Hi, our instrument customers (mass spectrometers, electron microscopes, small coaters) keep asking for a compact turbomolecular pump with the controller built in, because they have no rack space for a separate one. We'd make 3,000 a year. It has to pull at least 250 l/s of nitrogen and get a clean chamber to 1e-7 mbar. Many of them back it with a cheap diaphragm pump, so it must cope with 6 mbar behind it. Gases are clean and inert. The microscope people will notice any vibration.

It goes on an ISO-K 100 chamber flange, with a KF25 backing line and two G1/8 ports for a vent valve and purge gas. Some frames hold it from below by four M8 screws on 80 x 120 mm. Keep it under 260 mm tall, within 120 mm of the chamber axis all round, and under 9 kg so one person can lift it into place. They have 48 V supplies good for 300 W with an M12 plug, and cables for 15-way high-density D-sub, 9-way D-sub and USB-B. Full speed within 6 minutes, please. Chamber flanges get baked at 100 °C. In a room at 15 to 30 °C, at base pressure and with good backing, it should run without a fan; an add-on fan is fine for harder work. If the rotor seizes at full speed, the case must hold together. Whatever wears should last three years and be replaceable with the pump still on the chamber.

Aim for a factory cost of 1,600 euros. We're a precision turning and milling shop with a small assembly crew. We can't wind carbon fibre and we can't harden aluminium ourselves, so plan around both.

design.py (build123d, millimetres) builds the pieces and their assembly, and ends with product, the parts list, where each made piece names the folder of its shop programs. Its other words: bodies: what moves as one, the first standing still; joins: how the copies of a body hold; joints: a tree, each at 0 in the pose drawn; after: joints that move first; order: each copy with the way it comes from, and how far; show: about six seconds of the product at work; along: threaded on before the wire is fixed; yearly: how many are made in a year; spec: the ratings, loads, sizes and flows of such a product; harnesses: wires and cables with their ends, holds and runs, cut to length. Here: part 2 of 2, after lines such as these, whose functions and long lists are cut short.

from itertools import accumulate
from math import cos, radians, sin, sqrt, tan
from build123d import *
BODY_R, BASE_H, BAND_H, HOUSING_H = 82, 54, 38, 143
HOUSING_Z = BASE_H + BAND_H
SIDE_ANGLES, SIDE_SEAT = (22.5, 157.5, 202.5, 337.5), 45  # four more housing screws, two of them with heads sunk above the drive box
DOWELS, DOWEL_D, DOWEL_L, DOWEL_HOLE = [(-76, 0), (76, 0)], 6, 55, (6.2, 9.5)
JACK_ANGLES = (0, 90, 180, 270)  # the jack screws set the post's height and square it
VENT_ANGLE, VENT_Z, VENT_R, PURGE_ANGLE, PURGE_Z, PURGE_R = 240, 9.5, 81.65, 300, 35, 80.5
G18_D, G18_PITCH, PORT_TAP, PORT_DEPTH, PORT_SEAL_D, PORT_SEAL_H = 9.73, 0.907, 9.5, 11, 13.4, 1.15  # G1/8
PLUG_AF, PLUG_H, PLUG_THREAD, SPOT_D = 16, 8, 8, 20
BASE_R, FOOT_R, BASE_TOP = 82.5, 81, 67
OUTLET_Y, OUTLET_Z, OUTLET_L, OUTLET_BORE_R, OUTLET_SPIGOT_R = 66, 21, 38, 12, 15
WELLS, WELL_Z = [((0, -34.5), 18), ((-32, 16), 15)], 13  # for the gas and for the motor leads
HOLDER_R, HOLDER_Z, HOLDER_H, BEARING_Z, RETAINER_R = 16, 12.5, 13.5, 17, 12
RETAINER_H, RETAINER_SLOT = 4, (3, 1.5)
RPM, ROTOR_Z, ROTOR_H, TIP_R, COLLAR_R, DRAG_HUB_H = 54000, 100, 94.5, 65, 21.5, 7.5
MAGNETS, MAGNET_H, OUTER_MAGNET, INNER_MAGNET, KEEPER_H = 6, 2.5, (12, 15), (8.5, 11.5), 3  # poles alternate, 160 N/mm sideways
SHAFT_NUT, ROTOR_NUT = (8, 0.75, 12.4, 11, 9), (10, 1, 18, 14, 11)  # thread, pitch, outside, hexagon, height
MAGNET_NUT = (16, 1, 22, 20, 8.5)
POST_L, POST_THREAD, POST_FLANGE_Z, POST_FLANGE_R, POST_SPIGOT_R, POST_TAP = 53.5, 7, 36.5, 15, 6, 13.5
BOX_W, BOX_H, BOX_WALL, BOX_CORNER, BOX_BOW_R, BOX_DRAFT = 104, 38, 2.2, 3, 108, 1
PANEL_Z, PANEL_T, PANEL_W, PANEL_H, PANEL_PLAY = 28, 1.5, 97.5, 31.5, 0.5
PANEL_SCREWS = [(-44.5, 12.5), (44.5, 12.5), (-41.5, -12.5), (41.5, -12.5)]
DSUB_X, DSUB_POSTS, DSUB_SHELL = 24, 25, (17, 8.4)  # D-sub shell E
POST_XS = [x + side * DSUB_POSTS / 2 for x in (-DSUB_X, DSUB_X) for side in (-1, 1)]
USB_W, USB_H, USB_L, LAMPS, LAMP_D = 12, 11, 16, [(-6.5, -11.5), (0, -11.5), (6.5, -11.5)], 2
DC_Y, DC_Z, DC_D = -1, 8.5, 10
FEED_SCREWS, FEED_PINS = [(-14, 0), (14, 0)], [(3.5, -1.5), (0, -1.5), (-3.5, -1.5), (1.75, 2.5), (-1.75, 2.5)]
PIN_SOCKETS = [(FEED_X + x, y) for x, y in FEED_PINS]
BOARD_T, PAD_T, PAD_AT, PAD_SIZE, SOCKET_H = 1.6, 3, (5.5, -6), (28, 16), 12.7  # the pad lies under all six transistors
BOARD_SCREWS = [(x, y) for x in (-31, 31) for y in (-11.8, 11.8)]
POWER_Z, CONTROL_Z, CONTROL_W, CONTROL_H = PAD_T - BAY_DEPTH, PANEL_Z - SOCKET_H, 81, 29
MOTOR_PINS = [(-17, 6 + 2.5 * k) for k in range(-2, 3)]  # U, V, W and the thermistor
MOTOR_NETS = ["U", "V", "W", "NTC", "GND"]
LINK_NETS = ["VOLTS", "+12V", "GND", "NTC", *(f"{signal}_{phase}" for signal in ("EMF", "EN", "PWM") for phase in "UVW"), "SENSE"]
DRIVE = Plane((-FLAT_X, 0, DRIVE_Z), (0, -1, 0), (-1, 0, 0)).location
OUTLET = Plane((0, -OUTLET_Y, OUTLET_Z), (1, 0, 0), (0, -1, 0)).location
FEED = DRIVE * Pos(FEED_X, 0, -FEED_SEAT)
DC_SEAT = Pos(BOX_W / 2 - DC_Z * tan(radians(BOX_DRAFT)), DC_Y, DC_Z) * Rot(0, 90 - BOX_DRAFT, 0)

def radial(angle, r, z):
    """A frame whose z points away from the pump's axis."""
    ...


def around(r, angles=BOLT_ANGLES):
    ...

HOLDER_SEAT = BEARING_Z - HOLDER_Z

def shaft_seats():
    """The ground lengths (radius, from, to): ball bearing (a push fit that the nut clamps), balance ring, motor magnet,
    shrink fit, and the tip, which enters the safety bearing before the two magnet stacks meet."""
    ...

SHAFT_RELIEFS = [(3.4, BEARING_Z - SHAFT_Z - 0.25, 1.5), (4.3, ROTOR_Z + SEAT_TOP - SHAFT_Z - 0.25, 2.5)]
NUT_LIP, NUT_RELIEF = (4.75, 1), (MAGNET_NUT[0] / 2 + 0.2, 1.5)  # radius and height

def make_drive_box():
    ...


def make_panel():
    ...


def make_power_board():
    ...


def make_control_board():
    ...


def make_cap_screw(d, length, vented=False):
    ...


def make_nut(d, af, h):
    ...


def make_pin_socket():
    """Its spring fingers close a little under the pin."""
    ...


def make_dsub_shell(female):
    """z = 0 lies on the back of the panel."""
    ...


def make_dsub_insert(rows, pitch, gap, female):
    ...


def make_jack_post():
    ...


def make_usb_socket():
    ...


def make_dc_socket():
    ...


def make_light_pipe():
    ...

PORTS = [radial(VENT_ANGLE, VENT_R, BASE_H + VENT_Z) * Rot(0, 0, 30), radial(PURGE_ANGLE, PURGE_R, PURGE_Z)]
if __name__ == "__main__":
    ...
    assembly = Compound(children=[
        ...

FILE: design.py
        DRIVE * Pos(0, 0, POWER_Z) * make_power_board(),  # Power board-1
        *[DRIVE * Pos(x, y, POWER_Z + BOARD_T) for x, y in PIN_SOCKETS] * make_pin_socket(),  # Pin socket
        *[DRIVE * Pos(x, y, POWER_Z + BOARD_T) for x, y in BOARD_SCREWS] * make_cap_screw(3, 10),  # Board screw
        DRIVE * make_drive_box(),  # Drive box-1
        DRIVE * DC_SEAT * make_dc_socket(),  # DC socket-1
        DRIVE * DC_SEAT * Pos(0, 0, -BOX_WALL - 3.15) * Rot(0, 0, 90) * make_nut(DC_D, 13, 3),  # DC socket nut-1
        DRIVE * Pos(0, 0, PANEL_Z) * make_panel(),  # Panel-1
        *[DRIVE * Pos(x, y, PANEL_Z + PANEL_T) for x, y in PANEL_SCREWS] * make_cap_screw(3, 35),  # Panel screw
        DRIVE * Pos(0, 0, CONTROL_Z) * Rot(0, 180, 0) * make_control_board(),  # Control board-1
        DRIVE * Pos(-DSUB_X, 0, PANEL_Z) * make_dsub_shell(True),  # Remote socket shell-1
        DRIVE * Pos(-DSUB_X, 0, PANEL_Z) * make_dsub_insert([(5, 0.25), (5, -0.25), (5, 0.25)], 2.29, 1.98, True),  # Remote socket insert-1
        DRIVE * Pos(DSUB_X, 0, PANEL_Z) * make_dsub_shell(False),  # Serial plug shell-1
        DRIVE * Pos(DSUB_X, 0, PANEL_Z) * make_dsub_insert([(5, 0), (4, 0)], 2.77, 2.84, False),  # Serial plug insert-1
        *[DRIVE * Pos(x, 0, PANEL_Z + PANEL_T) for x in POST_XS] * make_jack_post(),  # Jack post
        DRIVE * Pos(0, 0, CONTROL_Z) * make_usb_socket(),  # USB socket-1
        *[DRIVE * Pos(x, y, PANEL_Z + PANEL_T) for x, y in LAMPS] * make_light_pipe(),  # Light pipe
    ])


def made(name, material, finish, **more):
    return {name: {"folder": name.lower().replace(" ", "_"), "material": material, "finish": finish, **more}}


def unit(name, material, finish, grams, **more):
    return {"bought": name, "material": material, "finish": finish, "grams": grams, **more}


def thread(male, d, pitch, z0, z1, place=Location(), **more):
    return {"male": male, "d": d, "pitch": pitch, "from": at(place, 0, 0, z0), "to": at(place, 0, 0, z1), **more}


def at(place, x, y, z):
    return list((place * Pos(x, y, z)).position)


def copies(name, count):
    return [f"{name}-{k + 1}" for k in range(count)]


def put(names, way, travel):
    return {"put": [names] if isinstance(names, str) else names, "from": way, "travel": travel}


def group(name, first, *steps):
    return {"group": name, "steps": [{"put": [first]}, *steps]}


def stack_steps():
    """A spacer comes down over the rotor, then two stator halves slide in between the rows."""
    rings = ["Tall spacer-1", "Short spacer-1", "Short spacer-2", "Medium spacer-1", "Medium spacer-2", "Tall spacer-2"]
    discs = copies("Fine stator half", 4) + copies("Middle stator half", 6) + copies("Coarse stator half", 2)
    for ring, back, front in zip(rings, discs[::2], discs[1::2]):
        yield from (put(ring, ABOVE, 100), put(back, BEHIND, 75), put(front, FRONT, 75))
    yield from (put("Short spacer-3", ABOVE, 30), put("Stack ring-1", ABOVE, 20))


ABOVE, BELOW, FRONT, BEHIND, LEFT, RIGHT = [0, 0, 1], [0, 0, -1], [0, -1, 0], [0, 1, 0], [-1, 0, 0], [1, 0, 0]
PORT_WAYS = [[x, y, 0] for x, y in around(1, (VENT_ANGLE, PURGE_ANGLE))]
ALLOY, STAINLESS = "aluminium 6061-T6", "stainless steel 303"
MOTOR = "frameless brushless motor 48 V 200 W 60000 rpm, 48 x 28, vacuum potted, with thermistor"
BEARING = "hybrid ball bearing 8 x 22 x 7, ceramic balls, P4, PEEK cage, shielded, vacuum grease, 70000 rpm"
MOTOR_WIRES = [(f"AWG20 PTFE {colour}", 4.2) for colour in ("red", "yellow", "blue")] + 2 * [("AWG26 PTFE white", 0.01)]
REMOTE, SERIAL = "D-sub HD15 socket, upright", "D-sub 9 plug, upright"
DSUB_THREADS = [thread(False, 3, 0.5, 0, -6, Pos(side * DSUB_POSTS / 2, 0, 0)) for side in (-1, 1)]
SCREWS = {"Outlet screw": "ISO4762 M4x12", "Jack screw": "ISO4026 M4x10",
          "Balance screw": "ISO4026 M3x3", "Cover screw": "ISO10642 M4x12", "Feedthrough screw": "ISO10642 M3x8", "Board screw": "ISO4762 M3x10",
          "Panel screw": "ISO4762 M3x35", "Dowel": "ISO2338 6x55"}
O_RINGS = {"Base seal": "131x2.5", "Housing seal": "136x2.5", "Outlet seal": "27x2", "Plug seal": "10x1.5", "Cover seal": "42x2",
           "Feedthrough seal": "15x2", "Stack ring": "136x2", "Damper ring": "28.5x2", "Thrust ring": "26x2"}

product = {
    "name": "Turbomolecular pump with integrated controller",
    "yearly": 3000,
    "pieces": {
        **made("Base", ALLOY, "matt aluminium", threads=[thread(False, G18_D, G18_PITCH, 0, -PORT_TAP, PORTS[1])]),  # left as turned, not blasted
        **made("Middle band", ALLOY, "aluminium", threads=[thread(False, G18_D, G18_PITCH, 0, -PORT_TAP, radial(VENT_ANGLE, VENT_R, VENT_Z))]),
        **made("Housing", ALLOY, "aluminium"),
        **made("Outlet", ALLOY, "aluminium"),
        **made("Port plug", STAINLESS, "stainless steel", threads=[thread(True, G18_D, G18_PITCH, -1.5, -PLUG_THREAD)]),
        **made("Inner drag stator", ALLOY, "aluminium"),
        **made("Tall spacer", ALLOY, "aluminium"),
        **made("Medium spacer", ALLOY, "aluminium"),
        **made("Short spacer", ALLOY, "aluminium"),
        **made("Fine stator half", "aluminium 5052-H32", "aluminium"),
        **made("Middle stator half", "aluminium 5052-H32", "aluminium"),
        **made("Coarse stator half", "aluminium 5052-H32", "aluminium"),
        **made("Rotor", "aluminium 7075-T6", "aluminium"),  # cut from T6 bar, as a die forging can't be aged here
        **made("Shaft", "stainless steel 420", "stainless steel", threads=[
            thread(True, *SHAFT_NUT[:2], 0, SHAFT_NUT[0]), thread(True, *ROTOR_NUT[:2], SHAFT_RELIEFS[1][1] + 1.25, shaft_seats()[-1][1], left=True)]),
        **made("Balance ring", STAINLESS, "stainless steel"),
        **made("Magnet keeper", "aluminium 7075-T6", "aluminium"),
        **made("Magnet post", "aluminium 7075-T6", "aluminium", threads=[thread(True, *MAGNET_NUT[:2], 0, POST_THREAD - 1.5)]),
        **made("Magnet nut", STAINLESS, "stainless steel", threads=[thread(False, *MAGNET_NUT[:2], NUT_LIP[1] + NUT_RELIEF[1], MAGNET_NUT[-1])]),
        **made("Rotor nut", STAINLESS, "stainless steel", threads=[thread(False, *ROTOR_NUT[:2], 0, ROTOR_NUT[-1], left=True)]),  # M10 x 1 left-hand, so that run-up tightens it
        **made("Shaft nut", STAINLESS, "stainless steel", threads=[thread(False, *SHAFT_NUT[:2], 0, SHAFT_NUT[-1])]),
        **made("Bearing holder", STAINLESS, "stainless steel", threads=[thread(False, 2 * RETAINER_R, 1, 0, HOLDER_SEAT - 1)]),
        **made("Bearing retainer", "aluminium 7075-T6", "aluminium", threads=[thread(True, 2 * RETAINER_R, 1, 0, RETAINER_H)]),
        **made("Bottom cover", ALLOY, "aluminium"),
        **made("Drive box", "aluminium A380", "black paint"),
        **made("Panel", "aluminium 5052-H32", "#16161e paint"),
        **made("Power board", "FR4", "green plastic"),
        **made("Control board", "FR4", "green plastic"),
        **{name: {"bought": size, "material": "stainless steel 304", "finish": "stainless steel"} for name, size in SCREWS.items()},
        **{name: {"bought": f"ORING {size}", "material": "rubber FKM", "finish": "black rubber"} for name, size in O_RINGS.items()},
        "Housing screw": {"bought": "ISO4762 M5x65", "material": "steel", "finish": "steel"},  # 12.9, for a seizure
        "Short housing screw": {"bought": "ISO4762 M5x60", "material": "steel", "finish": "steel"},  # 12.9
        "Bearing inner ring": unit(BEARING, "steel", "steel", 3),
        "Bearing outer ring": unit(BEARING, "steel", "steel", 8),
        "Safety bearing": unit("dry hybrid touchdown bearing 5 x 11 x 5, ceramic balls", "steel", "steel", 2),  # it turns only when the shaft touches it
        "Post screw": unit("vented socket screw M5 x 16", "stainless steel 304", "stainless steel", 4, threads=[thread(True, 5, 0.8, 0, -16)]),
        "Rotor magnet": unit("ring magnet Sm2Co17 300 C, 30 x 24 x 2.5, ground to h5", "magnet SmCo", "steel", 5.3),
        "Fixed magnet": unit("ring magnet NdFeB N42SH 150 C, 23 x 17 x 2.5, bore ground to H7", "magnet NdFeB", "steel", 3.5),
        "Motor stator": unit(MOTOR, "steel", "dark grey plastic", 220),
        "Motor rotor": unit(MOTOR, "magnet SmCo", "black plastic", 32),
        "Feedthrough": unit("hermetic feedthrough, 5 pins 10 A, with PTFE leads", "stainless steel 304", "stainless steel", 20),
        "Pin socket": unit("solder-in pin receptacle 10 A, gold plated", "brass", "brass", 0.1),
        "Thermal pad": unit("soft thermal gap pad 28 x 16 x 3.5", "silicone", "grey rubber", 3),
        "Board spacer": unit("spacer sleeve 6 x 3.2 x 3", "stainless steel 304", "stainless steel", 0.5),
        "DC socket": unit("M12 power panel connector 63 V 12 A, with leads", "brass", "nickel", 10, threads=[thread(True, DC_D, 0.75, 0, -9)]),
        "DC socket nut": unit("panel nut M10 x 0.75", "brass", "nickel", 2, threads=[thread(False, DC_D, 0.75, 0, 3)]),
        "Remote socket shell": unit(REMOTE, "steel", "nickel", 5, threads=DSUB_THREADS),
        "Remote socket insert": unit(REMOTE, "PBT-GF30", "#4f86e0 plastic", 3),
        "Serial plug shell": unit(SERIAL, "steel", "nickel", 5, threads=DSUB_THREADS),
        "Serial plug insert": unit(SERIAL, "PBT-GF30", "black plastic", 3),
        "Jack post": unit("D-sub jack post M3", "brass", "nickel", 1, threads=[thread(True, 3, 0.5, 0, -6)]),
        "USB socket": unit("USB-B socket, upright", "brass", "nickel", 4, inside="#d2481e plastic"),
        "Light pipe": unit("press-in light pipe 2 x 12.7", "PC", "clear", 0.1),
    },
    "bodies": {
        "frame": ["Base-1"],
        "rotor": ["Rotor-1", "Shaft-1", "Balance ring-1", "Magnet keeper-1", "Motor rotor-1", "Bearing inner ring-1", "Shaft nut-1", "Rotor nut-1",
                  *copies("Rotor magnet", MAGNETS), *copies("Balance screw", 4)],
    },
    # Shaft, rotor magnets, keeper and inner drag stator are shrink fits
    # The made nuts, the retainer and the balance screws go on with vacuum-grade thread lock, which is not listed
    "joins": [
        ["Shaft-1", "Rotor-1", "press"], ["Magnet keeper-1", "Rotor-1", "press"], ["Balance ring-1", "Shaft-1", "press"],
        ["Motor rotor-1", "Shaft-1", "glue"], ["Motor stator-1", "Base-1", "glue"], ["Inner drag stator-1", "Base-1", "press"],
        ["Safety bearing-1", "Magnet post-1", "press"], ["Thermal pad-1", "Base-1", "glue"],
        *[[socket, "Power board-1", "solder"] for socket in copies("Pin socket", len(FEED_PINS))],
        *[[dowel, "Middle band-1", "press"] for dowel in copies("Dowel", len(DOWELS))],
        *[[f"{name}-1", "Control board-1", "solder"] for name in ("Remote socket shell", "Serial plug shell", "USB socket")],
        *[[magnet, "Rotor-1", "press"] for magnet in copies("Rotor magnet", MAGNETS)],
        *[[pipe, "Panel-1", "press"] for pipe in copies("Light pipe", 3)],
    ],
    "joints": [{"name": "spin", "type": "hinge", "on": "frame", "moves": "rotor", "at": [0, 0, BEARING_Z + 3.5], "axis": BELOW}],
    "order": [
        {"put": ["Base-1"]},
        put("Motor stator-1", ABOVE, 40),
        group("feedthrough", "Feedthrough-1", put("Feedthrough seal-1", RIGHT, 15)),
        put("@feedthrough", LEFT, 45), put(copies("Feedthrough screw", 2), LEFT, 45),
        group("band", "Middle band-1", put(copies("Dowel", len(DOWELS)), ABOVE, 60)),
        put("Inner drag stator-1", ABOVE, 30), put("Base seal-1", ABOVE, 50), put("@band", ABOVE, 60), put("Housing seal-1", ABOVE, 15),
        group("rotor", "Rotor-1", put("Shaft-1", BELOW, 120), put("Rotor nut-1", ABOVE, 50),
              *[put(m, ABOVE, 25) for m in copies("Rotor magnet", MAGNETS)],
              put("Magnet keeper-1", ABOVE, 15), put("Motor rotor-1", BELOW, 60), put("Balance ring-1", BELOW, 40),
              put(copies("Balance screw", 4)[::2], RIGHT, 10), put(copies("Balance screw", 4)[1::2], LEFT, 10)),
        put("@rotor", ABOVE, 100),
        group("cartridge", "Bearing holder-1", put(["Bearing inner ring-1", "Bearing outer ring-1"], BELOW, 15), put("Bearing retainer-1", BELOW, 10),
              put("Damper ring-1", ABOVE, 12), put("Damper ring-2", ABOVE, 10), put("Thrust ring-2", ABOVE, 10)),
        put("@cartridge", BELOW, 30), put("Shaft nut-1", BELOW, 25),
        group("cover", "Bottom cover-1", put("Cover seal-1", ABOVE, 10), put("Thrust ring-1", ABOVE, 10)),
        put("@cover", BELOW, 20), put(copies("Cover screw", 4), BELOW, 20),
        *stack_steps(),
        group("post", "Magnet post-1", put("Safety bearing-1", BELOW, 10), *[put(m, BELOW, 25) for m in copies("Fixed magnet", MAGNETS)[::-1]],
              put("Magnet nut-1", BELOW, 10)),
        group("housing", "Housing-1", put("@post", BELOW, 130), put("Post screw-1", ABOVE, 35), put(copies("Jack screw", len(JACK_ANGLES)), ABOVE, 35)),
        put("@housing", ABOVE, 110), put(copies("Housing screw", 4), BELOW, 110),
        put(copies("Short housing screw", len(SIDE_ANGLES)), BELOW, 110),
        group("outlet", "Outlet-1", put("Outlet seal-1", BEHIND, 10)),
        put("@outlet", FRONT, 30), put(copies("Outlet screw", 2), FRONT, 50),
        *[put(f"{name}-{k + 1}", way, 15) for k, way in enumerate(PORT_WAYS) for name in ("Plug seal", "Port plug")],
        group("power", "Power board-1", put(copies("Pin socket", len(FEED_PINS)), LEFT, 15)),
        put(["Thermal pad-1", *copies("Board spacer", len(BOARD_SCREWS))], LEFT, 35), put("@power", LEFT, 35),
        put(copies("Board screw", len(BOARD_SCREWS)), LEFT, 35),
        group("box", "Drive box-1", put("DC socket-1", FRONT, 15), put("DC socket nut-1", BEHIND, 12)),
        put("@box", LEFT, 25),
        group("panel", "Control board-1", put(["Remote socket shell-1", "Remote socket insert-1"], LEFT, 10),
              put(["Serial plug shell-1", "Serial plug insert-1"], LEFT, 10), put("USB socket-1", LEFT, 20),
              put("Panel-1", LEFT, 10), put(copies("Jack post", 4), LEFT, 15), put(copies("Light pipe", 3), LEFT, 15)),
        put("@panel", LEFT, 40), put(copies("Panel screw", 4), LEFT, 45),
    ],
    "harnesses": [
        {"name": "Motor leads", "after": "Feedthrough screw-2",
         "ends": {"seal": {"on": "Feedthrough-1", "by": "lead", "at": at(FEED, 0, 0, -6), "out": RIGHT, "row": BEHIND, "pitch": 1.6},
                  "motor": {"on": "Motor stator-1", "by": "solder", "at": [*MOTOR_PINS[2], BASE_TOP + 2], "out": ABOVE, "row": BEHIND, "pitch": 2.5}},
         "holds": {"well": {"by": "glue", "on": "Base-1", "at": [WELLS[1][0][0] - 5.5, WELLS[1][0][1], BASE_TOP - 5], "along": ABOVE}},  # vacuum epoxy
         "runs": [["seal", 55, [*WELLS[1][0], 32], "well", 50, [-28, 11, BASE_TOP + 18], "motor"]],
         "wires": [[net, f"seal.{k}", f"motor.{k}", *wire] for k, (net, wire) in enumerate(zip(MOTOR_NETS, MOTOR_WIRES), 1)]},
        {"name": "Supply", "after": "@box",
         "ends": {"inlet": {"on": "DC socket-1", "by": "lead", "at": at(DRIVE * DC_SEAT, 0, 0, -9), "out": BEHIND, "row": ABOVE, "pitch": 3.5},
                  "power": {"board": "Power board-1", "ref": "J1", "by": "screw", "out": FRONT}},
         "runs": [["inlet", 58, *(at(DRIVE, *p) for p in ((35, -1, 8.5), (29, 5.5, 8), (35, 12, 6), (41, 5.5, 3.5), (35, -1.5, 2))), "power"]],
         "wires": [["GND", "inlet.1", "power.1", "AWG20 silicone black", 5], ["DC", "inlet.2", "power.2", "AWG20 silicone red", 5]]},
        {"name": "Link", "after": "Board screw-4",
         "ends": {"power": {"board": "Power board-1", "ref": "J3"}, "control": {"board": "Control board-1", "ref": "J4"}},
         "runs": [["power", 80, at(DRIVE, 0, 10, 8), at(DRIVE, 12, 0, 6), at(DRIVE, 0, -9, 3.5), "control"]],
         "wires": [[net, f"power.{k}", f"control.{k}", "AWG28 PTFE grey", 0.3] for k, net in enumerate(LINK_NETS, 1)]},
    ],
    "show": [{"light": True, "seconds": 0.5}, {"move": {"spin": 360}, "seconds": 2}, {"move": {"spin": 2160}, "seconds": 3.5, "steady": True}],
    "spec": {
        "mates": [["Housing-1", "ISO-K100 flange", [0, 0, HOUSING_Z + HOUSING_H], ABOVE], ["Outlet-1", "KF25 flange", at(OUTLET, 0, 0, OUTLET_L), FRONT],
                  ["Middle band-1", "G1/8"], ["Base-1", "G1/8"]],
        "vacuum": ["Housing-1", "Middle band-1", "Base-1", "Outlet-1", "Bottom cover-1"],
        "mbar": 1e-7, "bake_c": 100, "range_c": [5, 45], "rpm": RPM, "volts": 48, "watts": 240, "grams": 7900, "size": [None, None, 235],
        "meets": ["N2", "Ar", "He"], "loads": [{"in": "Housing-1", "bar": 1}],
        "flows": [{"of": "nitrogen", "in": [-35, 0, HOUSING_Z + HOUSING_H - 3], "out": at(OUTLET, 0, 0, OUTLET_L - 4)}],
    },
}
